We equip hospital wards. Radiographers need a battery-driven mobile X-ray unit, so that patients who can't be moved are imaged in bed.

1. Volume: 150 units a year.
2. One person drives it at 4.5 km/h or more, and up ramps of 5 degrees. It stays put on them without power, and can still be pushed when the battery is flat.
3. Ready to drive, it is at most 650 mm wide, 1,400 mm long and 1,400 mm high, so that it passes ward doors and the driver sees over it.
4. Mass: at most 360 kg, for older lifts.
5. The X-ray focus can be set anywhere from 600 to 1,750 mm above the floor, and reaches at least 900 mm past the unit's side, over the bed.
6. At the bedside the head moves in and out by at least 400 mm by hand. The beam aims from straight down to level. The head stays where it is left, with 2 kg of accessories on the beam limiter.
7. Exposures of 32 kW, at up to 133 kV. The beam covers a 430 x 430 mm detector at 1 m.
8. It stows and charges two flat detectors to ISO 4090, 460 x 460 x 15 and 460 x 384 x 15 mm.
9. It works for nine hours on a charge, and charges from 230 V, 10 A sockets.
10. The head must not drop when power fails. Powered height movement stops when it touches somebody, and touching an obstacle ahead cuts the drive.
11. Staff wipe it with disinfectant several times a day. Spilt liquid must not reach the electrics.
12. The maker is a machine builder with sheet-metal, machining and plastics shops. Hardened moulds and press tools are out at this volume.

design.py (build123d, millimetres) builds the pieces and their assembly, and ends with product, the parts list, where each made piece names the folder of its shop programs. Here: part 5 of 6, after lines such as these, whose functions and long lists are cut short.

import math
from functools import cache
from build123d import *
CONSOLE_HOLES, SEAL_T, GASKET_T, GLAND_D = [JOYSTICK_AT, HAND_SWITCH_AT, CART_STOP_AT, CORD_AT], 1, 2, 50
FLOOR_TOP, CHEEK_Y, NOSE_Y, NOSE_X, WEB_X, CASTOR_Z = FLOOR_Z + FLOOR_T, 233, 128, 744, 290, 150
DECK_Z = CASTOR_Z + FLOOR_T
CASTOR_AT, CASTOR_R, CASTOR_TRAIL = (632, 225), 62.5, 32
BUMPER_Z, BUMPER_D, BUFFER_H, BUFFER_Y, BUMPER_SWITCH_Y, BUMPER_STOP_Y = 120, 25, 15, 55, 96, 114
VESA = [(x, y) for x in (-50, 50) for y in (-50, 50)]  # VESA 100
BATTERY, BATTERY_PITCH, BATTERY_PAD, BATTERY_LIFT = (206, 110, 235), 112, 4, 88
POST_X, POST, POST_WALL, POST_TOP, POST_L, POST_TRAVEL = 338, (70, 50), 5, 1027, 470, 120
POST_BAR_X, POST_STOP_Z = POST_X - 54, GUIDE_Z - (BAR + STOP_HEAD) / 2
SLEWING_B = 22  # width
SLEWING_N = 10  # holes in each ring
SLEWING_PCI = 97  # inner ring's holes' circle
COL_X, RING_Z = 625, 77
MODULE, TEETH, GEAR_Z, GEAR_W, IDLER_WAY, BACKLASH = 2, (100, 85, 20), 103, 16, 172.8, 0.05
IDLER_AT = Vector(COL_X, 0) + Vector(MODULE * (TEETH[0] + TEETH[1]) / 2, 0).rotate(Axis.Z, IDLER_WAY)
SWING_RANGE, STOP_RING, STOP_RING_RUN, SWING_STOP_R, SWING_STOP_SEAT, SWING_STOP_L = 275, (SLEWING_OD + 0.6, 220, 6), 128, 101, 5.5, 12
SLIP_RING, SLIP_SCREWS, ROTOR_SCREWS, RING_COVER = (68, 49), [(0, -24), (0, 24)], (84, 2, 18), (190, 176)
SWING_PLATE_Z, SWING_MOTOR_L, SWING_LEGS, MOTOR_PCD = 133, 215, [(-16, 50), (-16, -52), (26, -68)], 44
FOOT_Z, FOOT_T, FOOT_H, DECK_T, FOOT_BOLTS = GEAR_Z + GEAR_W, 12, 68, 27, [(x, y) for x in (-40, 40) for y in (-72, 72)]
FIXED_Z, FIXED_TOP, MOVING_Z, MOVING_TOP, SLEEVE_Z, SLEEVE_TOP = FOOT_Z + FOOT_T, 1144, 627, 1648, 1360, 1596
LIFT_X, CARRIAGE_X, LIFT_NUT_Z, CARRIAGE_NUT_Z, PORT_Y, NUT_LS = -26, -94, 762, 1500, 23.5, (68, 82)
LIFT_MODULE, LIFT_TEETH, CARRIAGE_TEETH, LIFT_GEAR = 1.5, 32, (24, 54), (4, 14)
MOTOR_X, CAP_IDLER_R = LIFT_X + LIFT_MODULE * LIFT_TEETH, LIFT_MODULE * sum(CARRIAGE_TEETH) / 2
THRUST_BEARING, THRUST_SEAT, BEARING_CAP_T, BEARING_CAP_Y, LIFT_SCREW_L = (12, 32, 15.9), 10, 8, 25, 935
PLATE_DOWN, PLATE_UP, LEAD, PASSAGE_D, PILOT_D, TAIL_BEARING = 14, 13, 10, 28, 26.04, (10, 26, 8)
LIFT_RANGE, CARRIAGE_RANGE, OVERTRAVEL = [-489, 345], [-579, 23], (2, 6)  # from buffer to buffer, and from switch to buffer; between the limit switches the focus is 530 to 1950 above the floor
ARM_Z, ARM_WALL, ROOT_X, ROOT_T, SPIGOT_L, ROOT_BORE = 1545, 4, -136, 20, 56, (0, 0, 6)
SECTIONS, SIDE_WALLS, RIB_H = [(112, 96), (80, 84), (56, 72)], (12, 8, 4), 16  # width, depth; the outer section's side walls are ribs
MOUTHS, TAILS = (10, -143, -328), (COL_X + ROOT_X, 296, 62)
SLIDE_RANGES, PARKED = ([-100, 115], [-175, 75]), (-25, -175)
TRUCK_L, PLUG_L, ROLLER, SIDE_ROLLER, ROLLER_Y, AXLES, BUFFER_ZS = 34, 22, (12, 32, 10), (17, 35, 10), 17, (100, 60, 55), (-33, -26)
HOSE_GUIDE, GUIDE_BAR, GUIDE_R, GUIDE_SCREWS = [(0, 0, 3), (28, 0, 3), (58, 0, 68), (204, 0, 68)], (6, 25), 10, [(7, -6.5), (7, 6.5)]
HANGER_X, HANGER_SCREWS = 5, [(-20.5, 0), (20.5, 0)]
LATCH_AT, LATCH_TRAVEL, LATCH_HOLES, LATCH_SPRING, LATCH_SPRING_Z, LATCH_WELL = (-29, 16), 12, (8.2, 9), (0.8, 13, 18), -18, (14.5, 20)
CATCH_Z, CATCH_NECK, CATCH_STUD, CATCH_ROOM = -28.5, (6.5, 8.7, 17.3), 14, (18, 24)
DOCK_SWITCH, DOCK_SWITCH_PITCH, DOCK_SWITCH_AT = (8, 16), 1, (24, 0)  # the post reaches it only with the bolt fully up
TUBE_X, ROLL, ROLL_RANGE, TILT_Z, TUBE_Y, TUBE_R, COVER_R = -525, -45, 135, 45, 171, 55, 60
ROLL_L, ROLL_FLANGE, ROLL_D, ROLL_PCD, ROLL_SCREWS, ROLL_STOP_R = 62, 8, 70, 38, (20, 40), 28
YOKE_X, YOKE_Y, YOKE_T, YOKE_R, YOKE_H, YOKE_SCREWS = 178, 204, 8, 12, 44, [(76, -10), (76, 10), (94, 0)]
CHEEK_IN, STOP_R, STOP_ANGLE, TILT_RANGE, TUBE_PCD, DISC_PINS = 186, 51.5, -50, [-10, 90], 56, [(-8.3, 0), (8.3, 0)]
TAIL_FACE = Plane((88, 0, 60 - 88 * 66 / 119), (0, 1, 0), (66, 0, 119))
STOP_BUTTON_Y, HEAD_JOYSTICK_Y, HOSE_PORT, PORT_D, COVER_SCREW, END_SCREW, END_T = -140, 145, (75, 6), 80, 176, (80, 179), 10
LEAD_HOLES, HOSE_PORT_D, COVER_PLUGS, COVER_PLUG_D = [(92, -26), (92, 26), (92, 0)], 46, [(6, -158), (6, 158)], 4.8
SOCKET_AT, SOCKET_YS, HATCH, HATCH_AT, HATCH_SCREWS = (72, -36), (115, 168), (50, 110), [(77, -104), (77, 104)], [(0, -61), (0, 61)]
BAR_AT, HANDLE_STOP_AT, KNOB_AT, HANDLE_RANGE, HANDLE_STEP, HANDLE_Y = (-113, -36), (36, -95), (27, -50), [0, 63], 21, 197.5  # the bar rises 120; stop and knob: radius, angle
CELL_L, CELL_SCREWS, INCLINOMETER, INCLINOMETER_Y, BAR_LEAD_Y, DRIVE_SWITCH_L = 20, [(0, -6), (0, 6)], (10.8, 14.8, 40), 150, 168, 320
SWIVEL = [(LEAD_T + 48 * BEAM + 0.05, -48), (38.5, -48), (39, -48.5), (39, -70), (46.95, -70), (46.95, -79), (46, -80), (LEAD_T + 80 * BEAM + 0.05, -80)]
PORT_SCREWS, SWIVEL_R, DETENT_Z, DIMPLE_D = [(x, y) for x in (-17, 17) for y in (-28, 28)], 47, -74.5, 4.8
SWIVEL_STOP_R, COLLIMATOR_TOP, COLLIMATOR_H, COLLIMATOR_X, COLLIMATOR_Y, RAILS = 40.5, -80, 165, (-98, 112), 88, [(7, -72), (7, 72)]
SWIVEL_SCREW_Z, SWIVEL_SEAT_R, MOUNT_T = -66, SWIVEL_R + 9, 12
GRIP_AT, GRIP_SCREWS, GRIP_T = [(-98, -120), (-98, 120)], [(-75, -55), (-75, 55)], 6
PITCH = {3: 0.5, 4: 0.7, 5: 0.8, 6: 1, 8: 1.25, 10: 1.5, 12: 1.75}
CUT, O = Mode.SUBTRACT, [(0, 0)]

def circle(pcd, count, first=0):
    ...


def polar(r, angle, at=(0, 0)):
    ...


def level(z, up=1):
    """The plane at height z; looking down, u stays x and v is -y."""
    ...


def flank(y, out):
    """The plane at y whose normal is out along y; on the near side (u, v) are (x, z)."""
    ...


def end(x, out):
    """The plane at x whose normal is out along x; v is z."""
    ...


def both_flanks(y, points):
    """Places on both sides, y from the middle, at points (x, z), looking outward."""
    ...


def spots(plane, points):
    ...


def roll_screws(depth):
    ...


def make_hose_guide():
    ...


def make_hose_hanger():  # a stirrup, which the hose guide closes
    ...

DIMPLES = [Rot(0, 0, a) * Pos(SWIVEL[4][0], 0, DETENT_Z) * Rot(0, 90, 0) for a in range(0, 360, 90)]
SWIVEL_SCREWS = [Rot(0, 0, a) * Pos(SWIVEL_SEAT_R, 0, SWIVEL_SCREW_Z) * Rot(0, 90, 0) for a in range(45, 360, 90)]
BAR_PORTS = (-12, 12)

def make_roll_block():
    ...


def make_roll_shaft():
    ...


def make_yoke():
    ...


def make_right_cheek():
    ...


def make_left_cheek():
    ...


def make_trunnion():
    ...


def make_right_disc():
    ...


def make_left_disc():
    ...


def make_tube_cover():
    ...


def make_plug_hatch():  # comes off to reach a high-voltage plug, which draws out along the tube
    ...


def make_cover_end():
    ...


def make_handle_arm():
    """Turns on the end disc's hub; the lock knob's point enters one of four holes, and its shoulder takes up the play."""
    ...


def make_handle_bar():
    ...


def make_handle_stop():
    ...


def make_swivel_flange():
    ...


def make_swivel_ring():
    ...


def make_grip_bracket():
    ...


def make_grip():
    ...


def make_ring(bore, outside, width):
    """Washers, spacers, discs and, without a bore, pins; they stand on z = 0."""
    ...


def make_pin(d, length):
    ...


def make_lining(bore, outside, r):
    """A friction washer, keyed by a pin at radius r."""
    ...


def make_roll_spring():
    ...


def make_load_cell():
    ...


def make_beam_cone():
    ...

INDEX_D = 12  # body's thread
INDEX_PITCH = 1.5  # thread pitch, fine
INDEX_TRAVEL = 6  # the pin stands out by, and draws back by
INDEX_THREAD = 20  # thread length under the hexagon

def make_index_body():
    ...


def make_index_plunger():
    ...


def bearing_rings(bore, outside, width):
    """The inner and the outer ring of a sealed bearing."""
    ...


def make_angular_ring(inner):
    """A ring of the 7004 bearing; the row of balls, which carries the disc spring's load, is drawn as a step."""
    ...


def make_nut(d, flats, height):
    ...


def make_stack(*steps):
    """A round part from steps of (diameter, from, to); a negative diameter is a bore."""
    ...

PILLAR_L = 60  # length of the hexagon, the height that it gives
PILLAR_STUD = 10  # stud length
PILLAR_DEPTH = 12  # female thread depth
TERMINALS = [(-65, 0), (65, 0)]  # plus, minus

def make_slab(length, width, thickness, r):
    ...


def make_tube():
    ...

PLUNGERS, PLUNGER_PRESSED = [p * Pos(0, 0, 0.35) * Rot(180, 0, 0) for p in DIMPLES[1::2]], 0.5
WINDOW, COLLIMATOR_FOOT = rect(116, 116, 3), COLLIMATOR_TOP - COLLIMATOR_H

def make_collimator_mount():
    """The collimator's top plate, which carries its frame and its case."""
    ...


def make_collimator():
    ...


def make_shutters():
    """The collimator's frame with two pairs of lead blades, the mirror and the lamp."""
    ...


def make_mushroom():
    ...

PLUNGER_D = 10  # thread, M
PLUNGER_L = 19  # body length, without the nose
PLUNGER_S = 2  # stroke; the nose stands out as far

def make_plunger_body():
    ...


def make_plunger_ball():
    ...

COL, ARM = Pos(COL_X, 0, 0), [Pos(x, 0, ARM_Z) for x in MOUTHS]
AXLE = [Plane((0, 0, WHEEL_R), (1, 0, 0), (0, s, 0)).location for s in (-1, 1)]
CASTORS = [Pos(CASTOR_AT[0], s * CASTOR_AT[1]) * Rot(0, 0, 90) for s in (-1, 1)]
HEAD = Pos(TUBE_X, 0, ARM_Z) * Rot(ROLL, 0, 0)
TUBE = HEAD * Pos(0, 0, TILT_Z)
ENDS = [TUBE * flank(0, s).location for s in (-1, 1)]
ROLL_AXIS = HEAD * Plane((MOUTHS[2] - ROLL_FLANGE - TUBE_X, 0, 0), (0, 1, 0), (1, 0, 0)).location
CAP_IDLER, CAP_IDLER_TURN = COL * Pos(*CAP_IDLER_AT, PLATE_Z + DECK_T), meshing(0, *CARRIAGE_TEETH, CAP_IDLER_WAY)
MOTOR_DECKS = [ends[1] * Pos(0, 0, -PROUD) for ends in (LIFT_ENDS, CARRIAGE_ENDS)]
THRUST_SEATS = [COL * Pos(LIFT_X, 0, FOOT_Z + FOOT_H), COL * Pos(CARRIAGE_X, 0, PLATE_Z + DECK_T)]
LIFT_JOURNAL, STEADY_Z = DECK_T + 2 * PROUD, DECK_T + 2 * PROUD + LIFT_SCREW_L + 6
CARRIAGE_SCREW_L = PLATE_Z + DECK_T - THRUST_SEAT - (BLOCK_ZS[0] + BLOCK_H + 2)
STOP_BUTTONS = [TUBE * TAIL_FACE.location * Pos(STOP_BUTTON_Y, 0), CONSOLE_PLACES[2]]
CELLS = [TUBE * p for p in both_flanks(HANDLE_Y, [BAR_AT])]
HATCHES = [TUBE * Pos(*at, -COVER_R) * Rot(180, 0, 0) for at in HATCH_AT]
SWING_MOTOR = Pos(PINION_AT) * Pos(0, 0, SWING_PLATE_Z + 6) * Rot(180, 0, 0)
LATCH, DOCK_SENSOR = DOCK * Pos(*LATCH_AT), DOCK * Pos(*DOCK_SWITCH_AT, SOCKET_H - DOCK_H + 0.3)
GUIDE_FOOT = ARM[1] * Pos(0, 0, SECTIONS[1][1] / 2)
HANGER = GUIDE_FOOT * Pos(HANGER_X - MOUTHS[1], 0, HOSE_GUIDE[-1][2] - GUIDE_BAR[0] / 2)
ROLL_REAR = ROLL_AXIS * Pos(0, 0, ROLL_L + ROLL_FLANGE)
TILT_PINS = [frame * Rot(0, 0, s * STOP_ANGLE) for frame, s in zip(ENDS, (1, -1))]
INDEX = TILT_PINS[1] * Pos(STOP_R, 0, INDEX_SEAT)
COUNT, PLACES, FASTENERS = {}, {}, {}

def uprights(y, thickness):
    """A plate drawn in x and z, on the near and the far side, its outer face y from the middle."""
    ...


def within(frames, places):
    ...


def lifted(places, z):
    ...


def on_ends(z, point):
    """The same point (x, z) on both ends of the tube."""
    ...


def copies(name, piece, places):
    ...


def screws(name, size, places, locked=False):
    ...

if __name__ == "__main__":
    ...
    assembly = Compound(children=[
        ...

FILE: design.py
        *copies("Arm buffer", make_stack((10, 0, 3), (4.3, -6, 0)), [end(TAILS[0] - SPIGOT_L, -1).location * Pos(0, ARM_Z + BUFFER_ZS[0]), end(TAILS[1] - PLUG_L, -1).location * Pos(0, ARM_Z + BUFFER_ZS[1])]),  # Arm buffer
        GUIDE_FOOT * make_hose_guide(),  # Hose guide-1
        *screws("Hose guide screw", "ISO7380 M4x10", spots(GUIDE_FOOT * Pos(0, 0, GUIDE_BAR[0]), GUIDE_SCREWS)),  # Hose guide screw
        HANGER * make_hose_hanger(),  # Hose hanger-1
        *screws("Hanger screw", "TAPPING 3.5x13", spots(HANGER * Pos(0, 0, GUIDE_BAR[0]), HANGER_SCREWS)),  # Hanger screw
        ARM[2] * make_roll_block(),  # Roll block-1
        *screws("Roll block screw", "ISO10642 M4x12", within(ARM[2], roll_screws(SECTIONS[2][1] / 2 - 0.07)), locked=True),  # Roll block screw
        ROLL_AXIS * Pos(0, 0, 0.5) * bearing_rings(20, 42, 12)[0],  # Roll bearing inner-1
        ROLL_REAR * Pos(0, 0, -12) * make_angular_ring(True),  # Rear roll bearing inner-1
        ROLL_AXIS * Pos(0, 0, 0.5) * bearing_rings(20, 42, 12)[1],  # Roll bearing outer-1
        ROLL_REAR * Pos(0, 0, -12) * make_angular_ring(False),  # Rear roll bearing outer-1
        ROLL_AXIS * make_roll_shaft(),  # Roll shaft-1
        ROLL_AXIS * Pos(ROLL_STOP_R, 0, -10.5) * make_pin(6, 14),  # Roll pin-1
        ROLL_AXIS * Pos(0, 0, -2) * make_lining(44, ROLL_D, ROLL_STOP_R),  # Roll friction washer-1
        ROLL_REAR * make_ring(20.1, 26, 1),  # Roll shim-1
        ROLL_REAR * Pos(0, 0, 1) * make_roll_spring(),  # Roll spring-1
        ROLL_REAR * Pos(0, 0, 2.3) * make_ring(20.4, 42, 3),  # Roll washer-1
        ROLL_REAR * Pos(0, 0, 5.3) * make_nut(20, 27, 8),  # Roll nut-1
        HEAD * make_yoke(),  # Yoke-1
        *screws("Yoke screw", "ISO4762 M6x16", within(HEAD, spots(end(YOKE_X - YOKE_T, -1), circle(ROLL_PCD, 4, 45))), locked=True),  # Yoke screw
        ENDS[0] * make_right_cheek(),  # Right cheek-1
        ENDS[1] * make_left_cheek(),  # Left cheek-1
        *screws("Yoke cheek screw", "ISO7380 M6x16", within(HEAD, both_flanks(YOKE_Y, YOKE_SCREWS)), locked=True),  # Yoke cheek screw
        *copies("Tilt bearing inner", bearing_rings(25, 37, 7)[0], lifted(ENDS, CHEEK_IN + 3)),  # Tilt bearing inner
        *copies("Tilt bearing outer", bearing_rings(25, 37, 7)[1], lifted(ENDS, CHEEK_IN + 3)),  # Tilt bearing outer
        TUBE * make_tube(),  # X-ray tube-1
        *copies("Trunnion", make_trunnion(), ENDS),  # Trunnion
        *screws("Trunnion screw", "ISO4762 M6x16", within(ENDS, spots(level(179), circle(TUBE_PCD, 4, 45))), locked=True),  # Trunnion screw
        *copies("Tilt spring", make_ring(84, 93, 3), lifted(ENDS, 181)),  # Tilt spring
        *copies("Tilt friction washer", make_lining(84, 114, STOP_R), lifted(TILT_PINS, 184)),  # Tilt friction washer
        *copies("Tilt shim", make_ring(25.1, 28.5, 2), lifted(ENDS, 196)),  # Tilt shim
        ENDS[0] * make_right_disc(),  # Right disc-1
        ENDS[1] * make_left_disc(),  # Left disc-1
        *copies("Disc pin", make_pin(4, 16), within(ENDS, spots(level(189), DISC_PINS))),  # Disc pin
        TILT_PINS[0] * Pos(STOP_R, 0, 171.5) * make_pin(6, 20),  # Tilt stop-1
        TILT_PINS[1] * Pos(STOP_R, 0, 171.5) * make_pin(6, 14),  # Tilt washer pin-1
        INDEX * make_index_body(),  # Index plunger-1
        INDEX * make_index_plunger(),  # Index knob-1
        *screws("Disc screw", "ISO4762 M8x25", lifted(ENDS, 207), locked=True),  # Disc screw
        *copies("Disc plug", make_ring(0, 14.09, 2.5), lifted(ENDS, 215.5)),  # Disc plug
        TUBE * make_tube_cover(),  # Tube cover-1
        *screws("Tube cover screw", "ISO7380 M4x10", within(TUBE, spots(level(-COVER_R, -1), [(x, s * y) for x, y in ((0, COVER_SCREW), END_SCREW) for s in (-1, 1)]))),  # Tube cover screw
        TUBE * TAIL_FACE.location * Pos(*HOSE_PORT) * make_stack((HOSE_PORT_D + 3, -4, -2.5), (HOSE_PORT_D, -2.5, 0), (HOSE_PORT_D + 6, 0, 2), (42, 2, 6), (-32, -4, 6)),  # Hose bush-1
        *copies("Lead bush", make_stack((13, -4, -2.5), (11, -2.5, 0), (14, 0, 1.5), (-8.5, -4, 1.5)), within(TUBE, spots(level(-COVER_R, -1), [(x, -y) for x, y in LEAD_HOLES]))),  # Lead bush
        *copies("Cover plug", make_stack((COVER_PLUG_D + 0.08, -2.5, 0), (7, 0, 1)), within(TUBE, spots(level(-COVER_R, -1), COVER_PLUGS))),  # Cover plug
        *copies("Cover end", make_cover_end(), within(TUBE, uprights(END_SCREW[1] + END_T / 2, END_T))),  # Cover end
        *copies("Plug hatch", make_plug_hatch(), HATCHES),  # Plug hatch
        *screws("Hatch screw", "ISO7380 M3x6", within(HATCHES, spots(level(2), HATCH_SCREWS))),  # Hatch screw
        *copies("Stop button", make_stack((16, -28, 0), (22, 0, 9)), STOP_BUTTONS),  # Stop button
        *copies("Stop button head", make_mushroom(), STOP_BUTTONS),  # Stop button head
        *copies("Head panel nut", make_nut(16, 19, 4), within(TUBE, spots(TAIL_FACE.offset(-6.5), [(STOP_BUTTON_Y, 0), (HEAD_JOYSTICK_Y, 0)]))),  # Head panel nut
        *copies("Handle arm", make_handle_arm(), within(TUBE, uprights(HANDLE_Y + 8, 8))),  # Handle arm
        TUBE * Pos(BAR_AT[0], 0, BAR_AT[1]) * make_handle_bar(),  # Handle bar-1
        *copies("Load cell", make_load_cell(), CELLS),  # Load cell
        *screws("Cell screw", "ISO4762 M5x20", within(CELLS, spots(level(-12), [(u, 0) for u in BAR_PORTS]))),  # Cell screw
        *screws("Handle screw", "ISO7380 M5x20", within(CELLS, spots(level(8), CELL_SCREWS))),  # Handle screw
        TUBE * Pos(BAR_AT[0], 0, BAR_AT[1] - 15) * make_slab(16, DRIVE_SWITCH_L, 4, 3),  # Drive switch-1
        TUBE * flank(INCLINOMETER_Y, -1).location * Pos(*BAR_AT) * make_slab(*INCLINOMETER, 3),  # Inclination sensor-1
        *copies("Handle stop", make_handle_stop(), on_ends(0, polar(*HANDLE_STOP_AT))),  # Handle stop
        ENDS[0] * Pos(*polar(*KNOB_AT)) * make_stack((6, 200.5, HANDLE_Y + 8), (8, HANDLE_Y + 8, 220), (13, 220, 228), (24, 228, 244)),  # Lock knob-1
        TUBE * make_swivel_flange(),  # Swivel flange-1
        TUBE * make_swivel_ring(),  # Swivel ring-1
        TUBE * make_beam_cone(),  # Beam cone-1
        *screws("Port screw", "ISO4762 M5x30", within(TUBE, spots(level(COLLIMATOR_TOP + 12, -1), PORT_SCREWS)), locked=True),  # Port screw
        TUBE * make_collimator(),  # Collimator-1
        TUBE * make_collimator_mount(),  # Collimator mount-1
        TUBE * make_shutters(),  # Collimator shutters-1
        TUBE * Pos(0, 0, COLLIMATOR_FOOT + 1) * make_slab(116, 116, 2, 3),  # Collimator window-1
        *copies("Collimator knob", make_stack((30, 0, 10), (24, 10, 16)), within(TUBE, [Plane((COLLIMATOR_X[0] + 4 * 110 / COLLIMATOR_H, y, COLLIMATOR_TOP - 110), z_dir=(-COLLIMATOR_H, 0, -4)).location for y in (-42, 42)])),  # Collimator knob
        *screws("Swivel screw", "ISO7380 M4x16", within(TUBE, SWIVEL_SCREWS), locked=True),  # Swivel screw
        *copies("Plunger", make_plunger_body(), within(TUBE, PLUNGERS)),  # Plunger
        *copies("Plunger ball", make_plunger_ball(), within(TUBE, lifted(PLUNGERS, -PLUNGER_PRESSED))),  # Plunger ball
        *copies("Touch strip", make_slab(160, 9, 3, 2), within(TUBE, spots(level(COLLIMATOR_FOOT - 7), RAILS))),  # Touch strip
        TUBE * Pos(0, 0, COLLIMATOR_TOP) * make_grip_bracket(),  # Grip bracket-1
        *screws("Grip bracket screw", "ISO7380 M5x16", within(TUBE, spots(level(COLLIMATOR_TOP + GRIP_T), GRIP_SCREWS))),  # Grip bracket screw
        *copies("Grip", make_grip(), within(TUBE, spots(level(COLLIMATOR_TOP), GRIP_AT))),  # Grip
        *screws("Grip screw", "TAPPING 4.8x19", within(TUBE, spots(level(COLLIMATOR_TOP + GRIP_T), [(x + u, y) for x, y in GRIP_AT for u in (0, 22)]))),  # Grip screw
    ])

    def every(names):
        """All copies of the pieces in a list; a name that ends in a number is that one copy."""
        return [c for n in names.split(", ") for c in ([n] if n[-1].isdigit() else [f"{n}-{k + 1}" for k in range(COUNT.get(n, 1))])]

    def share(names, k, of=2):
        """The k-th share of the copies of each piece: one side, one stage or one ring."""
        return [c for n in names.split(", ") for all_ in [every(n)] for c in all_[k * len(all_) // of:(k + 1) * len(all_) // of]]

    def pairs(first, second, kind):
        first, second = (every(n) if isinstance(n, str) else n for n in (first, second))
        return [[a, second[k * len(second) // len(first)], kind] for k, a in enumerate(first)]

    def made(material, finish, names):
        return {n: {"folder": n.lower().replace(" ", "_"), "material": material, "finish": finish} for n in names.split(", ")}

    def bought(name, material, finish, grams=None, threads=None, **more):
        return {"bought": name, "material": material, "finish": finish, **({"grams": grams} if grams else {}), **({"threads": threads} if threads else {}), **more}

    def thread(d, start, stop, male=False, pitch=None):
        return {"male": male, "d": d, "pitch": pitch or PITCH[d], "from": list(start), "to": list(stop)}

    def axial(d, start, stop, male=False, pitch=None, points=O):
        return [thread(d, (x, y, start), (x, y, stop), male, pitch) for x, y in points]

    def tapped(d, places, depth):
        return [thread(d, at(p), at(p * Pos(0, 0, -depth))) for p in places]

    def at(place, x=0, y=0, z=0):
        return [round(v, 3) for v in (place * Pos(x, y, z)).position]

    def way(place, x=0, y=0, z=1):
        return [round(v, 5) for v in (place * Pos(x, y, z)).position - place.position]

    def hinge(name, on, moves, place, **more):
        return {"name": name, "type": "hinge", "on": on, "moves": moves, "at": at(place), "axis": way(place), **more}

    def slide(name, on, moves, point, axis, travel, **more):
        return {"name": name, "type": "slide", "on": on, "moves": moves, "at": list(point), "axis": axis, "range": travel, **more}

    def put(names, side=None, travel=60, **more):
        return {"put": every(names) if isinstance(names, str) and names[0] != "@" else names if isinstance(names, list) else [names], **({"from": side, "travel": travel} if side else {}), **more}

    def one_by_one(names, side, travel=60):
        return [put([c], side, travel) for c in (every(names) if isinstance(names, str) else names)]

    def driven(names, travel=None, sign=1):
        """Steps that put screws, pins and nuts in along their own axes, those that come from one side together."""
        sides = {}
        for c in every(names) if isinstance(names, str) else names:
            sides.setdefault(tuple(way(PLACES[c], z=sign)), []).append(c)
        return [put(group, list(side), travel or 60) for side, group in sides.items()]

    UP, DOWN, BACK, FRONT, SIDES = [0, 0, 1], [0, 0, -1], [-1, 0, 0], [1, 0, 0], ([0, -1, 0], [0, 1, 0])
    HEAD_UP, HEAD_DOWN, HEAD_SIDES = way(TUBE), way(TUBE, z=-1), [way(e) for e in ENDS]
    WHITE, GREY, BLACK, STEEL = "#f1f1ee paint", "#c9cacb paint", "black plastic", "bright steel"
    WHEEL_DRIVE = "brushless gear motor 48 V 350 W with cycloidal reducer 43:1, spring brake 2 N m and encoder"  # the brakes hold on 15 degrees and stop at 2.6 m/s2; the castors would lift at 3.8
    LIFT_MOTOR = "brushless planetary gear motor 57 mm, 48 V 250 W, 5:1, 600 rpm, 3.7 N m, with spring brake and absolute encoder"
    # The swing's clutch slips at 100 N m of the column, so 70 N at the handle turns the arm away without power, and the gearbox takes no more.
    SWING_DRIVE = "low-backlash planetary gear motor 56 mm, 48 V 60 W, 30 rpm, 10 N m, 25 peak, keyed shaft, with spring brake, slip clutch 20 N m and absolute encoder on the output"
    COLLIMATOR, CASTOR = "X-ray collimator 150 kV with LED light field 24 V 20 W", "twin-wheel swivel castor 125, stem M12, 150 kg"
    SLEWING_RING, GAS_SPRING = "bolted crossed roller bearing 80 x 165 x 22, static 50.9 kN", "gas spring 18/8, 60 N, ends M6"
    STOP_BUTTON, MONITOR = "emergency stop button 16 mm, twist release, 2 NC", "open-frame touch monitor 17 inch, 24 V 25 W"
    bearing = lambda piece, name, grams: {f"{piece} {ring}": bought(name, "bearing steel", STEEL, round(grams * part)) for ring, part in (("inner", 0.35), ("outer", 0.65))}
    SLIP_UNIT, PLUNGER = "slip ring 68 x 49, 8 rings of 15 A and 28 signal rings", "ball plunger M10 x 19, slot, steel, 20 to 40 N"
    INDEX_PLUNGER = "index plunger M12x1.5, pin 6, travel 6, with rest position"
    LIFT_SCREW = "ball screw and nut 20 x 10, thread 930 long, 12 kN, with safety nut, flange supplied ground to 38 across flats"
    CARRIAGE_SCREW = "ball screw and nut 16 x 10, thread 870 long, 10.8 kN, with safety nut, flange supplied ground to 29.6 across flats"

    end_thread, motor_threads = axial(5, LIFT_GEAR[1] - 0.5, 0.5), axial(5, 0, -12, points=circle(MOTOR_PCD, 4, 45))
    panel = lambda d, depth: axial(d, 0, -depth, True, 1.5 if d > 20 else 1)
    panel_nut = lambda d, height: bought(f"panel nut M{d}", "brass", "nickel", threads=axial(d, height, 0, False, 1.5 if d > 20 else 1))

    pieces = {
        **made("mild steel S235", "dark grey paint", "Floor plate, Chassis cheek, Chassis web, Nose cheek, Nose plate, Castor arm"),
        **made("mild steel S235", "black paint", "Bumper"),
        **made("mild steel S235", "zinc steel", "Swing plate, Stop ring, Stop lug, Swing striker, Lift stop"),
        **made("steel C45", "blackened steel", "Hub shaft, Turntable, Idler gear, Pinion, Idler stud, Roll shaft, Roller hub, Roller sleeve, Latch bolt, Latch catch"),
        **made("spring steel", STEEL, "Shoe spring, Latch spring"),
        **made("stainless steel 304", "stainless steel", "Apron hook, Hose guide, Handle stop"),
        **made("copper", "tin", "Busbar"),
        **made("phosphor bronze", "bronze", "Swivel ring"),
        **made("aluminium 5052-H32", "aluminium", "Button frame"),
        **made("aluminium A356", "aluminium", "Wheel"),
        **made("aluminium 5052-H32", "aluminium", "Side frame, Shelf, Ring cover"),
        **made("aluminium 5052-H32", "black paint", "Tray, Gear guard"),
        **made("aluminium 5052-H32", "dark grey paint", "Rear grille"),
        **made("aluminium 5052-H32", WHITE, "Deck plate, Yoke, Plug hatch"),
        **made("aluminium 6061-T6", "aluminium", "Hub housing, Cover block, Cross bar, Foot, Duct block, Top plate, Nut bracket, Arm cheek, Arm root, Roll block, Trunnion, Swivel flange, Bearing cap, Tray rib, Buffer spacer"),
        **made("aluminium 6061-T6", GREY, "Post cap"),
        **made("aluminium 6061-T6", WHITE, "Right cheek, Left cheek, Right disc, Left disc, Handle arm, Grip bracket, Cover end"),
        **made("aluminium 6061-T6", "anodised aluminium", "Fixed section, Moving section, Sleeve, Outer arm, Middle arm, Inner arm"),
        **made("aluminium 6063-T6", "anodised aluminium", "Duct, Push tube, Post"),
        **made("aluminium 6063-T6", WHITE, "Tube cover"),
        **made("aluminium 6063-T6", GREY, "Handle bar"),
        **made("ABS", "#f1f1ee plastic", "Right shell, Left shell, Dock cover, Top cover, Front cover"),
        **made("ABS", "#c4c6c8 plastic", "Rear cover, Wheel cap"),
        **made("ABS", BLACK, "Bay liner"),
        **made("ABS", "#f1f1ee plastic", "Right fender, Left fender, Right collar, Left collar, Column cap"),
        **made("PA12", BLACK, "Grip, Hose hanger, Shell pin, Lower shell pin"),
        **made("acetal (POM)", "#c9cacb plastic", "Dock block"),
        **made("acetal (POM)", "white plastic", "Glide pad, Thrust pad, Middle truck, Inner truck, Post guide, Brake shoe"),
        **made("acetal (POM)", "#77797c plastic", "Outer mouth, Middle mouth"),
        **made("acrylic", "#1e5aff plastic", "Side lens"),
        **made("resin", "#1e78ff plastic", "Collar lens"),
        **made("rubber NR", "black rubber", "Tyre"),
        **made("rubber NBR", "black rubber", "Swing buffer"),
        **made("FR4", "green", "Control board, Light board"),
        **FASTENERS,
        "Castor stem": bought(CASTOR, "steel", "zinc steel", 125, axial(12, CASTOR_Z + 2, DECK_Z + 16, True)),
        "Castor fork": bought(CASTOR, "PA6-GF30", "#a9abae plastic", 500),
        "Castor wheels": bought(CASTOR, "PA6 with polyurethane tread", "#55575a plastic", 550),
        "Shelf nut": {"bought": "CLINCH M5"}, "Tray nut": {"bought": "CLINCH M5"}, "Board nut": {"bought": "CLINCH M3"},
        "Fender pillar": bought("male-female hexagon standoff M6 x 60 + 10, 10 across flats, brass", "brass", "brass", 43.78, axial(6, -1.5, -PILLAR_STUD, True) + axial(6, PILLAR_L, PILLAR_L - PILLAR_DEPTH)),
        "Fender insert": {"bought": "INSERT M6x10"}, "Castor nut": {"bought": "ISO4032 M12 with locking patch"},
        "Bumper buffer": bought("soft rubber buffer mount 20 x 15 M6, 30 N/mm, stud and tapped hole", "rubber", "black rubber", 16, axial(6, 0, -8, True) + axial(6, BUFFER_H, BUFFER_H - 7)),
        "Bumper plug": bought("ribbed tube plug 25", "LDPE", BLACK, 3),
        "Bumper switch": bought("plunger limit switch M12, 24 V 1 A, 1 NC, opens at 1.5 of 6 mm", "brass", "nickel", 25, axial(12, 0, -16, True)),
        **bearing("Hub bearing", "double-row angular contact ball bearing 3205-2RS, 25 x 52 x 20.6", 180),
        **bearing("Idler bearing", "BEARING 6202", 45), **bearing("Thrust bearing", "double-row angular contact ball bearing 3201-2RS, 12 x 32 x 15.9", 58), **bearing("Cap idler bearing", "BEARING 608", 12),
        **bearing("Tail bearing", "BEARING 6000", 19), **bearing("Roll bearing", "BEARING 6004", 69), **bearing("Tilt bearing", "BEARING 6805", 22),
        **bearing("Rear roll bearing", "angular contact ball bearing 7004, 20 x 42 x 12", 69),
        "Hub circlip": bought("external circlip DIN 471 25 x 1.2", "spring steel", "blackened steel", 2, flexible=True),
        "Steady circlip": bought("external circlip DIN 471 10 x 1", "spring steel", "blackened steel", flexible=True),
        "Idler circlip": bought("bore circlip DIN 472 35 x 1.5, groove 37 x 1.6", "spring steel", "blackened steel", 3.3, flexible=True),
        "Hub key": bought("parallel key DIN 6885 A 6 x 6 x 36", "steel C45", STEEL, 10),
        "Reducer": bought(WHEEL_DRIVE, "cast iron", "dark grey paint", 2500),
        "Reducer output": bought(WHEEL_DRIVE, "steel", STEEL, 450), "Reducer input": bought(WHEEL_DRIVE, "steel", STEEL, 300),
        "Wheel motor": bought(WHEEL_DRIVE, "aluminium, steel and copper", "black paint", 2000), "Wheel motor rotor": bought(WHEEL_DRIVE, "steel and magnets", STEEL, 700),
        "Wheel brake": bought(WHEEL_DRIVE, "steel", "zinc steel", 850), "Wheel brake disc": bought(WHEEL_DRIVE, "aluminium with linings", "black", 53),
        "Wheel encoder": bought(WHEEL_DRIVE, "plastic", BLACK, 60),
        "Slewing ring outer": bought(SLEWING_RING, "bearing steel", STEEL, 1479),
        "Slewing ring inner": bought(SLEWING_RING, "bearing steel", STEEL, 1121, axial(5, SLEWING_B, 0, points=circle(SLEWING_PCI, SLEWING_N))),
        "Idler washer": bought("heavy washer DIN 7349, 8.4 x 21 x 4", "steel", "zinc steel"), "Gear washer": bought("large washer ISO 7093 M5", "steel", "zinc steel"),
        "Swing motor": bought(SWING_DRIVE, "steel", "black paint", 2250, motor_threads), "Swing motor shaft": bought(SWING_DRIVE, "steel", STEEL, 40),
        "Swing spacer": bought("steel spacer sleeve 6.4 x 14 x 53", "steel", "zinc steel"),
        "Slip ring": bought(SLIP_UNIT, "aluminium", "black paint", 330, axial(4, 0, 10, points=SLIP_SCREWS)), "Slip ring rotor": bought(SLIP_UNIT, "aluminium", "aluminium", 90),
        "Swing stop screw": bought("shoulder screw ISO 7379, 8 x 12, M6", "alloy steel", "blackened steel", threads=axial(6, -SWING_STOP_L, -SWING_STOP_L - 11, True)),
        "Cap idler screw": bought("shoulder screw ISO 7379, 8 x 20, M6", "alloy steel", "blackened steel", threads=axial(6, -20, -31, True)),
        "Guard spacer": bought("steel spacer sleeve 6.4 x 12 x 40", "steel", "zinc steel"),
        "Board spacer": bought("aluminium round spacer M3 x 10, plain, outside 6", "aluminium", "aluminium"),
        "Battery module": bought("lithium iron phosphate battery 48 V 15 Ah with protection board and thermistor", "aluminium case", "#2f4f7a paint", 11800, axial(6, BATTERY[2] + 6, BATTERY[2] - 8, points=TERMINALS)),
        "Battery pad": bought("self-adhesive foam strip 20 x 6, squeezed to 4", "foam", "black rubber", flexible=True),
        "High-voltage tank": bought("oil-filled high-voltage transformer and rectifier tank, 133 kV, 320 mA for 20 ms, 150 W mean, with filament supply", "steel, copper and oil", "grey paint", 27000),
        "Inverter": bought("high-frequency X-ray inverter 192 V, 200 A for 20 ms, 150 W mean, with anode starter and fan", "aluminium", "aluminium", 11000),
        "Mains charger": bought("battery charger 110-230 V 10 A to 216 V, fused, with fan", "aluminium", "aluminium", 3200),
        "Converter": bought("DC converter 192 V to 48 V 25 A both ways and 24 V 12 A, fused", "aluminium", "aluminium", 1400),
        "Servo drive": bought("servo drive 24-48 V, 15 A, 30 A peak, CAN, with brake output and safe torque off", "aluminium", "black paint", 380),
        "Contactor": bought("DC contactor 250 V 200 A, coil 24 V", "PBT-GF30 V0", BLACK, 350),
        "Battery monitor": bought("battery management unit for four modules, CAN", "PC-ABS V0", "grey plastic", 250),
        "Pack fuse": bought("fuse 250 V DC 125 A in its holder", "PBT-GF30 V0", "white plastic", 160),
        "Pack isolator": bought("battery isolator switch 250 V DC with 125 A fuse, lockable, shrouded terminals", "PBT-GF30 V0", "#e2701c plastic", 320),
        "Busbar cover": bought("push-on busbar cover, 20 wide", "silicone", "#e2701c plastic"), "Lug cover": bought("push-on terminal cover 20", "silicone", "#e2701c plastic"),
        "Tap fuse": bought("fuse 250 V DC 25 A in its holder", "PBT-GF30 V0", "white plastic", 45), "Supply relay": bought("DC relay 250 V 30 A, coil 24 V", "PBT-GF30 V0", BLACK, 120),
        "Release battery": bought("nickel-metal hydride standby battery 24 V 0.8 Ah with trickle charger and fuse", "PC-ABS V0", "grey plastic", 330),
        "Monitor gasket": bought("self-adhesive closed-cell foam strip 6 x 3, squeezed to 2", "foam", "black rubber", flexible=True),
        "Seam seal": bought("self-adhesive closed-cell foam strip 3 x 1.5, squeezed to 1", "foam", "#77797c plastic", flexible=True),
        **{f"{name} shell seal": bought("self-adhesive hollow D seal, EPDM, 8 wide and 16 high, squeezed to 5 to 13", "rubber EPDM", "#77797c plastic", 45, flexible=True) for name in ("Right", "Left")},
        "Console seal": bought("sealing washer 16 x 22 x 1.2, EPDM, squeezed to 1", "rubber EPDM", "black rubber", flexible=True),
        "Post seal": bought("wiper seal, EPDM sheet 0.5 with a self-adhesive rim, opening 107 x 47 in the flat", "rubber EPDM", "black rubber", flexible=True),
        "Cable reel": bought("spring cable reel with slip ring, 230 V 10 A, 4 m", "PP V0", "grey plastic", 1200),
        "Detector charger": bought("detector charging contact block 24 V 2 A, with magnets that hold 30 N", "PC-ABS V0", BLACK, 60),
        "Large detector": bought("wireless flat detector 43 x 43 cm", "carbon fibre", "#e6e6ea plastic", 3100), "Large detector edge": bought("wireless flat detector 43 x 43 cm", "PC", "#d5d5d2 plastic", 300),
        "Small detector": bought("wireless flat detector 35 x 43 cm", "carbon fibre", "#e6e6ea plastic", 2600), "Small detector edge": bought("wireless flat detector 35 x 43 cm", "PC", BLACK, 280),
        "Computer": bought("fanless imaging computer 24 V 45 W with radio", "aluminium", "black paint", 1700),
        "Monitor": bought(MONITOR, "steel", "black paint", 2900, axial(4, 0, 10, points=VESA)), "Monitor glass": bought(MONITOR, "glass", "#2a2c2e plastic", 510),
        "Gas spring": bought(GAS_SPRING, "steel", "black paint", 210, axial(6, 0, 9, True)), "Gas spring rod": bought(GAS_SPRING, "steel", "chrome", 130, axial(6, 0, -16, True)),
        "Start button": bought("push button 19 mm, 24 V, 1 NO", "brass", BLACK, 20, panel(19, 25)), "Release button": bought("push button 19 mm, 24 V 3 A, 2 NO", "brass", BLACK, 20, panel(19, 25)), "Start button nut": panel_nut(19, 3),
        "Charge light": bought("pilot lamp 14 mm, LED 24 V", "PC", "#bfe0ff plastic", 5, panel(14, 15)), "Charge light nut": panel_nut(14, 3),
        "Joystick": bought("thumb joystick 16 mm, Hall effect, 3.3 V, with enabling contact, IP65", "PA6", "#8d9094 plastic", 20, panel(16, 22)),
        "Exposure switch": bought("two-step exposure hand switch 24 V on a coiled cord of 3.5 m", "ABS", "white plastic", 40),
        "Switch holster": bought("holster for the hand switch, stud M16", "ABS", "white plastic", 12, panel(16, 12)), "Cord grip": bought("cable gland M16", "PA6", "#c4c6c8 plastic", 5, panel(16, 12)),
        "Console nut": panel_nut(16, 4), "Head panel nut": panel_nut(16, 4), "Hose gland nut": bought("split lock nut M50", "PA6", BLACK, threads=axial(GLAND_D, 6, 0, False, 1.5)), "Plug holder nut": panel_nut(25, 5),
        "Hose gland": bought("split gland M50, for cables with their plugs on", "PA6", BLACK, 30, panel(GLAND_D, 14)),
        "Plug holder": bought("cord outlet bush M25", "PA6", "#c4c6c8 plastic", 12, panel(25, 12)), "Mains plug": bought("mains plug CEE 7/7, 16 A", "PVC", BLACK, 45),
        "Cable lug": bought("crimp ring lug 25 mm2, M6", "copper", "tin"),
        "Grommet": bought("rubber grommet for a 12 mm hole, 12 x 8, 3 mm panel", "rubber", "black rubber", 1.03, flexible=True),
        "Lift motor": bought(LIFT_MOTOR, "steel", "black paint", 2300, motor_threads), "Lift motor shaft": bought(LIFT_MOTOR, "steel", STEEL, 50, end_thread),
        **{piece: bought(f"spur gear module 1.5, {teeth} teeth, 10 wide, hardened, bore {bore}, greased", "steel C45", "blackened steel")
           for piece, teeth, bore in (("Lift gear", LIFT_TEETH, "10 with flat"), ("Carriage gear", CARRIAGE_TEETH[0], "10 with flat"), ("Cap idler", CARRIAGE_TEETH[1], "22 N7"))},
        "Cap idler spacer": bought("steel spacer sleeve 8.2 x 12 x 10", "steel", STEEL), "Cap idler shim": bought("shim ring 8 x 12 x 1", "steel", STEEL),
        "Bearing spacer": bought("steel spacer sleeve 12.2 x 17 x 22.9", "steel", STEEL),
        "Lift ball screw": bought(LIFT_SCREW, "bearing steel", STEEL, 2180, end_thread + axial(20, -LIFT_JOURNAL - 4, -LIFT_JOURNAL - LIFT_SCREW_L, True, LEAD)),
        "Lift ball nut": bought(LIFT_SCREW, "bearing steel", "grey steel", 430, axial(20, 0, -NUT_LS[0], False, LEAD)),
        "Carriage ball screw": bought(CARRIAGE_SCREW, "bearing steel", STEEL, 1320, end_thread + axial(16, -THRUST_BEARING[2] - 4, -THRUST_BEARING[2] - CARRIAGE_SCREW_L, True, LEAD)),
        "Carriage ball nut": bought(CARRIAGE_SCREW, "bearing steel", "grey steel", 300, axial(16, 0, -NUT_LS[1], False, LEAD)),
        "Carriage buffer": bought("polyurethane buffer ring 18 x 28 x 10, 95 Shore A", "rubber", "black rubber"), "Lift buffer": bought("polyurethane buffer ring 22 x 36 x 10", "rubber", "black rubber"),
        "Lift stop buffer": bought("polyurethane strip 12 x 3, 95 Shore A", "rubber", "black rubber"), "Slot strip": bought("self-adhesive rubber strip 4.5 x 3.2", "rubber", "black rubber"),
        "Stop pad": bought("push-in polyurethane buffer 25 x 13 x 3.4 with a steel face", "rubber", "black rubber"),
        "Limit switch": bought("flat inductive limit switch 24 V, 1 NC", "PBT", BLACK, 6),
        "Carriage switch": bought("flat inductive limit switch 16 x 8 x 4.7, 24 V, 1 NC, range 1.5 on steel", "PBT", BLACK, 3),
        "Dock switch": bought("short flush inductive switch M8x1 x 16, 24 V, 1 NO, range 2", "stainless steel", STEEL, 5, axial(DOCK_SWITCH[0], 0, DOCK_SWITCH[1], True, DOCK_SWITCH_PITCH)),
        **{piece: bought("pressure-sensitive switch edge 24 V, 1 NC, opens at 20 N, self-adhesive", "rubber", finish)
           for piece, finish in (("Toe edge", "#8b8d8f plastic"), ("Cap edge", "#f1f1ee plastic"), ("Touch strip", "#f1f1ee plastic"), ("Collar edge", "#f1f1ee plastic"))},
        "Dock edge": bought("pressure-sensitive switch edge 24 V, 1 NC, opens at 20 N, with six push-in studs", "rubber", "#c9cacb plastic"),
        "Collar light": bought("flexible LED strip 24 V 4 W, blue, self-adhesive", "silicone", "white plastic", 9),
        "Long axle": {"bought": "ISO2338 12x100"}, "Short axle": {"bought": "ISO2338 12x60"},
        **{piece: bought(f"hardened dowel pin ISO 8734, {size}", "hardened steel", STEEL) for piece, size in (("Roll pin", "6 x 14"), ("Disc pin", "4 x 16"), ("Tilt stop", "6 x 20"),
                                                                                                               ("Tilt washer pin", "6 x 14"), ("Lift stop pin", "6 x 10"), ("Swing pin", "6 x 24"), ("Root pin", "8 x 24"), ("Front axle", "8 x 55"))},
        "Front roller": {"bought": "BEARING 6201"}, "Truck roller": {"bought": "BEARING 6201"}, "Side roller": {"bought": "BEARING 6003"},
        "Steady bearing": {"bought": "BEARING 6900"},  # runs free in the push tube, and keeps the screw's end from whipping; both rings are listed with the screw
        "Arm buffer": bought("push-in rubber buffer 10 x 3", "rubber", "black rubber"),
        "Roll friction washer": bought("friction washer 44 x 70 x 2 with a pin hole", "friction lining", "dark grey plastic", 9),
        "Roll spring": bought("disc spring 40 x 20.4 x 1, 1020 N at a height of 1.3", "spring steel", "blackened steel", 7),
        "Roll shim": bought("shim ring 20 x 26 x 1", "steel", STEEL), "Roll washer": bought("hardened washer 20.4 x 42 x 3", "hardened steel", STEEL),
        "Roll nut": bought("locking nut M20 x 1", "steel", "zinc steel", threads=axial(20, 8, 0, False, 1)),
        "Tilt spring": bought("nested wave spring 84 x 93, two turns, 430 N at 3 mm", "spring steel", "blackened steel", 18),
        "Tilt friction washer": bought("friction washer 84 x 114 x 2 with a pin hole", "friction lining", "dark grey plastic", 17),
        "Index plunger": bought(INDEX_PLUNGER, "steel", "zinc steel", 16, axial(INDEX_D, -1, -INDEX_THREAD, True, INDEX_PITCH)), "Index knob": bought(INDEX_PLUNGER, "steel and PA6", BLACK, 16),
        "Tilt shim": bought("shim ring 25 x 28.5 x 2", "steel", STEEL), "Disc plug": bought("barbed hole plug 14", "LDPE", "white plastic"), "Cover plug": bought("barbed hole plug 4.8", "LDPE", BLACK),
        "Pad shim": bought("shim ring 9 x 26 x 0.5", "stainless steel", STEEL), "Thrust pad shim": bought("shim ring 9 x 36 x 0.5", "stainless steel", STEEL), "Bumper stop washer": {"bought": "ISO7089 M8"},
        "Slot grommet": bought("oval edge grommet for a 56 x 24 slot, 3 mm panel", "rubber", "black rubber", flexible=True),
        "Tray grommet": bought("edge grommet 40 x 44 x 3", "rubber", "black rubber", flexible=True), "Earth lug": bought("crimp ring lugs M5 with tooth washer", "copper", "tin"),
        "Lead bush": bought("cable grommet 8.5 x 11 x 2.5", "rubber", "black rubber", flexible=True), "Hose bush": bought("split hose grommet 32 x 46 x 2.5", "rubber", "#7d7f80 plastic", flexible=True),
        "X-ray tube": bought("rotating-anode X-ray tube in its housing, 150 kV, 200 kHU, with thermal switch", "lead-lined aluminium and oil", "#e4e0cf paint", 9000,
                             tapped(5, spots(level(SWIVEL[0][1], -1), PORT_SCREWS), 13) + tapped(6, both_flanks(TUBE_Y, circle(TUBE_PCD, 4, 45)), 14)),
        "Stop button": bought(STOP_BUTTON, "PA6", "#d9d9d6 plastic", 18, panel(16, 28)), "Stop button head": bought(STOP_BUTTON, "PA6", "#d3271d plastic", 7),
        "Drive switch": bought("hold-to-run strip switch 24 V, self-adhesive", "rubber", "black rubber", 25),
        "Load cell": bought("two-axis shear load cell 200 N with overload stop, 24 V, CAN", "aluminium", GREY, 40, axial(5, 0, -15, points=CELL_SCREWS)),
        "Inclination sensor": bought("potted inclination sensor, 360 degrees, 24 V, CAN", "PBT", BLACK, 10),
        "Beam cone": bought("lead beam cone 2 mm, for a 43 x 43 cm field at 1 m", "lead", "grey steel"),
        "Plunger": bought(PLUNGER, "mild steel", "blackened steel", 9, axial(PLUNGER_D, -PLUNGER_L, 0, True)), "Plunger ball": bought(PLUNGER, "hardened steel", "hardened steel", 0.9),
        "Lock knob": bought("knurled knob 24 with stud M8 and dog point 6", "PA6 and steel", BLACK, 19, axial(8, 220, 206, True)),
        "Collimator": bought(COLLIMATOR, "lead-lined ABS", WHITE, 2400),
        "Collimator mount": bought(COLLIMATOR, "aluminium", WHITE, 1200, tapped(PLUNGER_D, lifted(DIMPLES[1::2], 10), 10) + tapped(5, spots(level(COLLIMATOR_TOP), GRIP_SCREWS), MOUNT_T)),
        "Collimator shutters": bought(COLLIMATOR, "steel and lead", "zinc steel", 1900), "Collimator window": bought(COLLIMATOR, "PC", "#33342f plastic", 32),
        "Collimator knob": bought(COLLIMATOR, "ABS", "#8d9094 plastic", 12),
    }
    pieces["Handle stop"]["threads"] = axial(8, 216, 206, True)
    pieces["Latch catch"]["threads"] = axial(8, -2, -CATCH_STUD, True)
    pieces["Roll shaft"]["threads"] = axial(20, 86, 72, True, 1)

    WHEEL_PARTS, ROTOR_PARTS = "Hub shaft, Hub bearing inner, Hub circlip, Hub key, Reducer output, Wheel, Tyre, Wheel screw, Wheel cap", "Wheel motor rotor, Reducer input, Wheel brake disc"
    GEAR_PARTS, SIDE_NAMES = [[gear_, *share("Gear washer, Gear screw", k, 4)] for k, gear_ in enumerate(every("Lift gear, Carriage gear"))], ("right", "left")
    PADS, SHIMS = ([every(small)[:4] + share(large, 0), every(small)[4:8] + share(large, 1), every(small)[8:]] for small, large in (("Glide pad", "Thrust pad"), ("Pad shim", "Thrust pad shim")))
    STAGE_PARTS = "Lift motor, Lift motor screw, Thrust bearing outer, Bearing cap, Bearing cap screw, Lift stop, Lift stop pin"
    BLOCKS, TRUCK_PARTS = every("Cover block"), "Truck screw, Truck roller, Brake shoe, Shoe spring, Stop pad"
    FRAME_FIXINGS = every("Mouth screw")[:2], every("Mouth screw")[2:]
    bodies = {
        "chassis": ["Floor plate-1"],
        **{f"{side} {part}": share(names, k) for k, side in enumerate(SIDE_NAMES) for part, names in (("wheel", WHEEL_PARTS), ("rotor", ROTOR_PARTS), ("castor", "Castor fork"), ("castor wheel", "Castor wheels"))},
        "post": every("Post, Post cap, Post stop screw, Gas spring"),
        "idler": every("Idler gear, Idler bearing outer, Idler circlip"),
        "pinion": every("Pinion, Pinion screw, Swing motor shaft"),
        "stop ring": every("Stop ring, Stop lug, Swing buffer"),
        "turret": every("Turntable, Swing striker, Swing pin, Striker screw, Slewing ring inner, Turntable screw, Slip ring rotor, Rotor screw, Foot, Foot bolt, Fixed section, Foot screw, Lift buffer, "
                        "Lift stop buffer, Limit switch") + PADS[0] + SHIMS[0] + share(STAGE_PARTS, 0),
        "lift screw": every("Lift ball screw, Steady bearing, Steady circlip, Bearing spacer, Thrust bearing inner-1") + GEAR_PARTS[0],
        "lift rotor": ["Lift motor shaft-1"] + GEAR_PARTS[1],
        "column": every("Moving section, Slot strip, Toe edge, Top plate, Top plate screw, Push tube, Push tube screw, Lift ball nut, Lift nut screw, Duct block, Lower block screw, Upper block screw, Tail bearing outer, "
                        "Duct, Duct screw, Carriage switch, Column cap, Cap edge, Cap screw, Apron hook, Cap idler spacer, Cap idler bearing inner, Cap idler shim, Cap idler screw") + PADS[1] + SHIMS[1] + share(STAGE_PARTS, 1),
        "carriage screw": every("Carriage ball screw, Thrust bearing inner-2, Tail bearing inner") + GEAR_PARTS[2],
        "cap idler": every("Cap idler, Cap idler bearing outer"),
        "carriage rotor": ["Lift motor shaft-2"] + GEAR_PARTS[3],
        "carriage": every("Sleeve, Nut bracket, Buffer spacer, Carriage buffer, Bracket screw, Carriage ball nut, Carriage nut screw, Arm cheek, Cheek screw, Arm root, Root screw, Root pin, Right collar, Left collar, "
                          "Collar screw, Collar light, Collar lens, Collar edge, Dock edge, Outer arm, Spigot screw, Dock block, Dock screw, Dock switch, Latch spring, Outer mouth") + PADS[2] + SHIMS[2] + FRAME_FIXINGS[0] + share("Arm stop screw, Arm buffer", 0),
        "latch": ["Latch bolt-1"],
        "middle arm": every("Middle arm, Middle truck, Long axle, Roller hub, Side roller, Roller screw, Middle mouth, Hose guide, Hose guide screw, Hose hanger, Hanger screw")
                      + share(TRUCK_PARTS, 0) + FRAME_FIXINGS[1] + share("Arm stop screw, Arm buffer", 1),
        "inner arm": every("Inner arm, Inner truck, Latch catch, Short axle, Front axle, Roller sleeve, Front roller, Roll block, Roll block screw, Roll bearing outer, Rear roll bearing outer") + share(TRUCK_PARTS, 1),
        "yoke": every("Yoke, Yoke screw, Roll shaft, Roll pin, Roll bearing inner, Rear roll bearing inner, Roll friction washer, Roll shim, Roll spring, Roll washer, Roll nut, Right cheek, Left cheek, "
                      "Yoke cheek screw, Tilt bearing outer"),
        "tube": every("X-ray tube, Trunnion, Trunnion screw, Tilt bearing inner, Tilt spring, Tilt friction washer, Tilt shim, Right disc, Left disc, Disc pin, Tilt stop, Tilt washer pin, Index plunger, "
                      "Disc screw, Disc plug, Handle stop, Tube cover, Tube cover screw, Cover plug, Lead bush, Hose bush, Cover end, Stop button-1, Stop button head-1, Joystick-2, Head panel nut, "
                      "Swivel flange, Port screw, Beam cone, Plug hatch, Hatch screw"),
        "tilt lock": ["Index knob-1"],
        "handle lock": ["Lock knob-1"],
        "handle": every("Handle arm, Handle bar, Load cell, Cell screw, Handle screw, Drive switch, Inclination sensor"),
        "collimator": every("Collimator, Collimator mount, Collimator shutters, Collimator window, Collimator knob, Swivel ring, Swivel screw, Grip bracket, Grip bracket screw, Grip, Grip screw, Plunger, Touch strip"),
        **{f"{side} detent": share("Plunger ball", k) for k, side in enumerate(SIDE_NAMES[::-1])},
    }

    NUTS = every("Tray nut")
    TRAY_NUTS = [NUTS[:4] + NUTS[16:18], NUTS[4:8] + NUTS[18:20], NUTS[8:12] + NUTS[20:] + every("Board nut"), NUTS[12:16]]
    joins = [
        *pairs("Shelf nut", "Shelf", "press"), *[j for k, nuts in enumerate(TRAY_NUTS) for j in pairs(nuts, f"Tray-{k + 1}", "press")],
        # MIG fillet welds
        *pairs("Chassis cheek, Chassis web, Nose cheek, Nose plate", "Floor plate", "weld"), *pairs("Chassis cheek, Nose cheek", "Chassis web-1", "weld"), *pairs("Chassis cheek", "Chassis web-2", "weld"),
        *pairs("Nose cheek", "Nose plate", "weld"), *pairs("Castor arm", "Chassis cheek", "weld"), *pairs("Castor arm", "Nose cheek", "weld"),
        *pairs("Bumper plug", "Bumper", "press"), *pairs("Hub bearing outer", "Hub housing", "press"), *pairs("Hub bearing inner", "Hub shaft", "press"),
        *pairs("Tyre", "Wheel", "glue"), *pairs("Wheel cap", "Tyre", "snap"),
        ["Idler bearing outer-1", "Idler gear-1", "press"], ["Post cap-1", "Post-1", "glue"], ["Battery pad-1", "Cross bar-4", "glue"], *pairs("Battery module", "Floor plate", "rests"), *pairs("Grommet", "Side frame", "press"),
        *pairs("Large detector, Small detector", "Bay liner", "rests"),  # the chargers' magnets draw them home as well
        *pairs("Bay liner", "Tray-1, Tray-2", "glue"), *pairs("Detector charger", "Bay liner", "glue"),  # bedded in silicone, which seals the screws' holes
        *pairs("Right shell seal, Left shell seal, Seam seal", "Right shell, Left shell, Dock cover, Front cover", "glue"),
        ["Mains plug-1", "Plug holder-1", "press"],  # the reel's spring draws the plug into its bush
        *pairs([c for k in (0, 1) for c in share("Shell pin, Lower shell pin", k)], "Grommet", "snap"), *pairs(BLOCKS[-2:], "Right shell, Left shell", "glue"),
        *[j for name in ("Shell pin", "Lower shell pin", "Side lens", "Light board") for j in pairs(name, "Right shell, Left shell", "glue")], *pairs("Fender insert", "Right fender, Left fender", "press"),
        *[j for pads, section in zip(PADS, ("Fixed section", "Moving section", "Sleeve")) for j in pairs(pads, section, "press")],
        *pairs("Lift stop pin", "Fixed section, Moving section", "press"), *pairs("Lift stop", "Lift stop pin-2, Lift stop pin-3", "press"), *pairs("Limit switch, Carriage switch", "Fixed section, Duct", "glue"),
        *pairs("Lift stop buffer, Lift buffer, Cap edge", "Lift stop-1, Bearing cap-1, Column cap", "glue"), *pairs("Slot strip, Toe edge", "Moving section", "glue"),
        *pairs("Swing pin, Swing striker, Cap idler bearing outer", "Turntable, Swing pin, Cap idler", "press"), *pairs("Root pin", "Arm root", "press"),
        ["Stop lug-1", "Stop ring-1", "weld"], ["Swing buffer-1", "Stop ring-1", "glue"], *pairs("Stop pad", "Middle arm, Inner arm", "press"),
        *pairs("Busbar cover, Lug cover", "Busbar, Cable lug", "press"), ["Rear grille-1", "Rear cover-1", "glue"], *pairs("Button frame", "Dock cover", "glue"), ["Monitor gasket-1", "Monitor-1", "glue"], ["Post seal-1", "Top cover-1", "glue"], ["Dock edge-1", "Dock block-1", "press"], ["Exposure switch-1", "Switch holster-1", "rests"],
        ["Beam cone-1", "Swivel flange-1", "glue"], ["Inclination sensor-1", "Handle bar-1", "glue"], *pairs("Touch strip", "Collimator", "glue"),
        *pairs("Thrust bearing outer", "Foot, Top plate", "press"), ["Tail bearing inner-1", "Carriage ball screw-1", "press"], ["Tail bearing outer-1", "Duct block-1", "press"],
        *pairs("Apron hook", "Column cap", "glue"), *[j for name in ("Collar light", "Collar lens", "Collar edge") for j in pairs(name, "Right collar, Left collar", "glue")],
        *pairs("Long axle, Short axle, Front axle", "Middle truck, Inner truck, Inner arm", "press"), *pairs("Truck roller, Front roller", "Long axle, Short axle, Roller sleeve", "press"),
        *pairs("Side roller", "Roller hub", "press"), *pairs("Arm buffer", "Arm root, Middle truck", "press"), *pairs("Buffer spacer", "Nut bracket, Carriage ball nut", "glue"), *pairs("Carriage buffer", "Buffer spacer", "glue"),
        *pairs("Roll bearing outer, Rear roll bearing outer", "Roll block", "press"), ["Roll pin-1", "Roll shaft-1", "press"],
        *pairs("Tilt bearing outer", "Right cheek, Left cheek", "press"), *pairs("Disc pin", "Trunnion", "press"), *pairs("Tilt stop, Tilt washer pin", "Trunnion", "press"),
        *pairs("Disc plug", "Right disc, Left disc", "press"), *pairs("Slot grommet", "Shelf", "press"), ["Tray grommet-1", "Tray-4", "press"],
        *pairs("Lead bush, Hose bush, Cover plug", "Tube cover", "press"), ["Drive switch-1", "Handle bar-1", "glue"],
    ]

    ACROSS = Rot(-90, 0, 0)
    joints = [
        *[j for k, side in enumerate(SIDE_NAMES) for j in (
            hinge(f"{side} wheel", "chassis", f"{side} wheel", AXLE[k] * Pos(0, 0, 240) * Rot(180 * (1 - k), 0, 0)),
            hinge(f"{side} rotor", "chassis", f"{side} rotor", AXLE[k] * Pos(0, 0, 120) * Rot(180 * (1 - k), 0, 0)),
            hinge(f"{side} castor", "chassis", f"{side} castor", CASTORS[k] * Pos(0, 0, CASTOR_Z - 14)),
            hinge(f"{side} castor wheel", f"{side} castor", f"{side} castor wheel", CASTORS[k] * Pos(CASTOR_TRAIL, 0, CASTOR_R) * ACROSS))],
        slide("post", "chassis", "post", (POST_X, 0, POST_STOP_Z), UP, [-POST_TRAVEL, 0], holds_by=["Gas spring-1", "Gas spring rod-1"]),
        hinge("swing", "chassis", "turret", COL * Pos(0, 0, RING_Z + SLEWING_B / 2), range=[-SWING_RANGE, SWING_RANGE]),
        hinge("stop ring", "chassis", "stop ring", COL * Pos(0, 0, FLOOR_TOP + 3), range=[-STOP_RING_RUN - 0.1, STOP_RING_RUN + 0.1]),
        hinge("idler", "chassis", "idler", Pos(IDLER_AT) * Pos(0, 0, GEAR_Z + 10)),
        hinge("pinion", "chassis", "pinion", SWING_MOTOR * Rot(180, 0, 0)),
        slide("lift", "turret", "column", (COL_X, 0, FIXED_TOP), UP, LIFT_RANGE, after={"swing": 90}),
        hinge("lift screw", "turret", "lift screw", COL * Pos(LIFT_X, 0, FOOT_Z + FOOT_H - 5)),
        hinge("lift rotor", "turret", "lift rotor", COL * Pos(MOTOR_X, 0, FOOT_Z + FOOT_H + 5)),
        slide("carriage", "column", "carriage", (COL_X, 0, CARRIAGE_NUT_Z), UP, CARRIAGE_RANGE, after={"swing": 90}),
        hinge("carriage screw", "column", "carriage screw", THRUST_SEATS[1]),
        hinge("cap idler", "column", "cap idler", CAP_IDLER * Pos(0, 0, 13.5)),
        hinge("carriage rotor", "column", "carriage rotor", MOTOR_DECKS[1] * Pos(0, 0, -DECK_T - 5)),
        slide("reach", "carriage", "middle arm", (MOUTHS[0], 0, ARM_Z), BACK, SLIDE_RANGES[0], holds_by=["Brake shoe-1", "Outer arm-1"]),
        slide("extension", "middle arm", "inner arm", (MOUTHS[1], 0, ARM_Z), BACK, SLIDE_RANGES[1], holds_by=["Brake shoe-2", "Middle arm-1"]),
        slide("latch", "carriage", "latch", at(LATCH), UP, [0, LATCH_TRAVEL], after=dict(zip(("reach", "extension"), PARKED))),
        hinge("tube roll", "inner arm", "yoke", ROLL_AXIS * Pos(0, 0, 35), range=[-ROLL_RANGE - ROLL, ROLL_RANGE - ROLL], holds_by=["Roll friction washer-1", "Roll block-1"]),  # 11.6 N m: 30 N in each hand on the bar
        hinge("tilt", "yoke", "tube", ENDS[1], range=TILT_RANGE, after={"tilt lock": INDEX_TRAVEL}, holds_by=["Tilt friction washer-1", "Right cheek-1"]),  # 17 N m: 35 N in each hand on the grips
        slide("tilt lock", "tube", "tilt lock", at(INDEX), way(INDEX), [0, INDEX_TRAVEL]),
        {**hinge("handle lock", "tube", "handle lock", ENDS[0] * Pos(*polar(*KNOB_AT), 212), range=[0, 3600], comes_out=True), "type": "screw", "pitch": PITCH[8]},
        hinge("handle", "tube", "handle", ENDS[1], range=HANDLE_RANGE, after={"handle lock": 1800}, holds_by=["Lock knob-1", "Handle arm-1"]),
        hinge("collimator", "tube", "collimator", TUBE * Pos(0, 0, COLLIMATOR_TOP + 10), range=[-90, 90], holds_by=["Plunger ball-1", "Swivel flange-1"]),  # two plungers index it every 90 with 4 N m
        *[slide(f"{side} detent", "collimator", f"{side} detent", at(TUBE * place), way(TUBE * place, z=-1), [-PLUNGER_PRESSED, PLUNGER_S - PLUNGER_PRESSED]) for side, place in zip(SIDE_NAMES[::-1], PLUNGERS)],
    ]
    stops = [{"joint": joint, "at": value, "between": every(between)} for joint, value, between in [
        ("post", 0, "Post stop screw-1, Post guide-2"), ("post", -POST_TRAVEL, "Post stop screw-1, Post guide-1"),
        ("lift", LIFT_RANGE[0], "Lift ball nut-1, Lift buffer-1"), ("lift", LIFT_RANGE[1], "Lift stop-2, Lift stop buffer-1"),
        *[("stop ring", s * (STOP_RING_RUN + 0.1), "Stop ring-1, Swing stop screw-1") for s in (-1, 1)],
        ("carriage", CARRIAGE_RANGE[0], "Carriage buffer-2, Duct block-1"), ("carriage", CARRIAGE_RANGE[1], "Carriage buffer-1, Duct block-2"),
        ("reach", SLIDE_RANGES[0][0], "Middle truck-1, Arm buffer-1"), ("reach", SLIDE_RANGES[0][1], "Stop pad-1, Arm stop screw-1"),
        ("extension", SLIDE_RANGES[1][0], "Inner truck-1, Arm buffer-2"), ("extension", SLIDE_RANGES[1][1], "Stop pad-3, Arm stop screw-3"),
        ("latch", 0, "Latch bolt-1, Dock block-1"), ("latch", LATCH_TRAVEL, "Latch bolt-1, Outer arm-1"),
        *[("tube roll", s * ROLL_RANGE - ROLL, "Roll pin-1, Roll block-1") for s in (-1, 1)], ("handle lock", 0, "Lock knob-1, Handle arm-1"),
        *[("tilt", value, "Tilt stop-1, Right cheek-1") for value in TILT_RANGE], *[("handle", value, "Handle stop-1, Handle arm-1") for value in HANDLE_RANGE],
        *[("collimator", value, "Collimator mount-1, Swivel flange-1") for value in (-90, 90)]]]
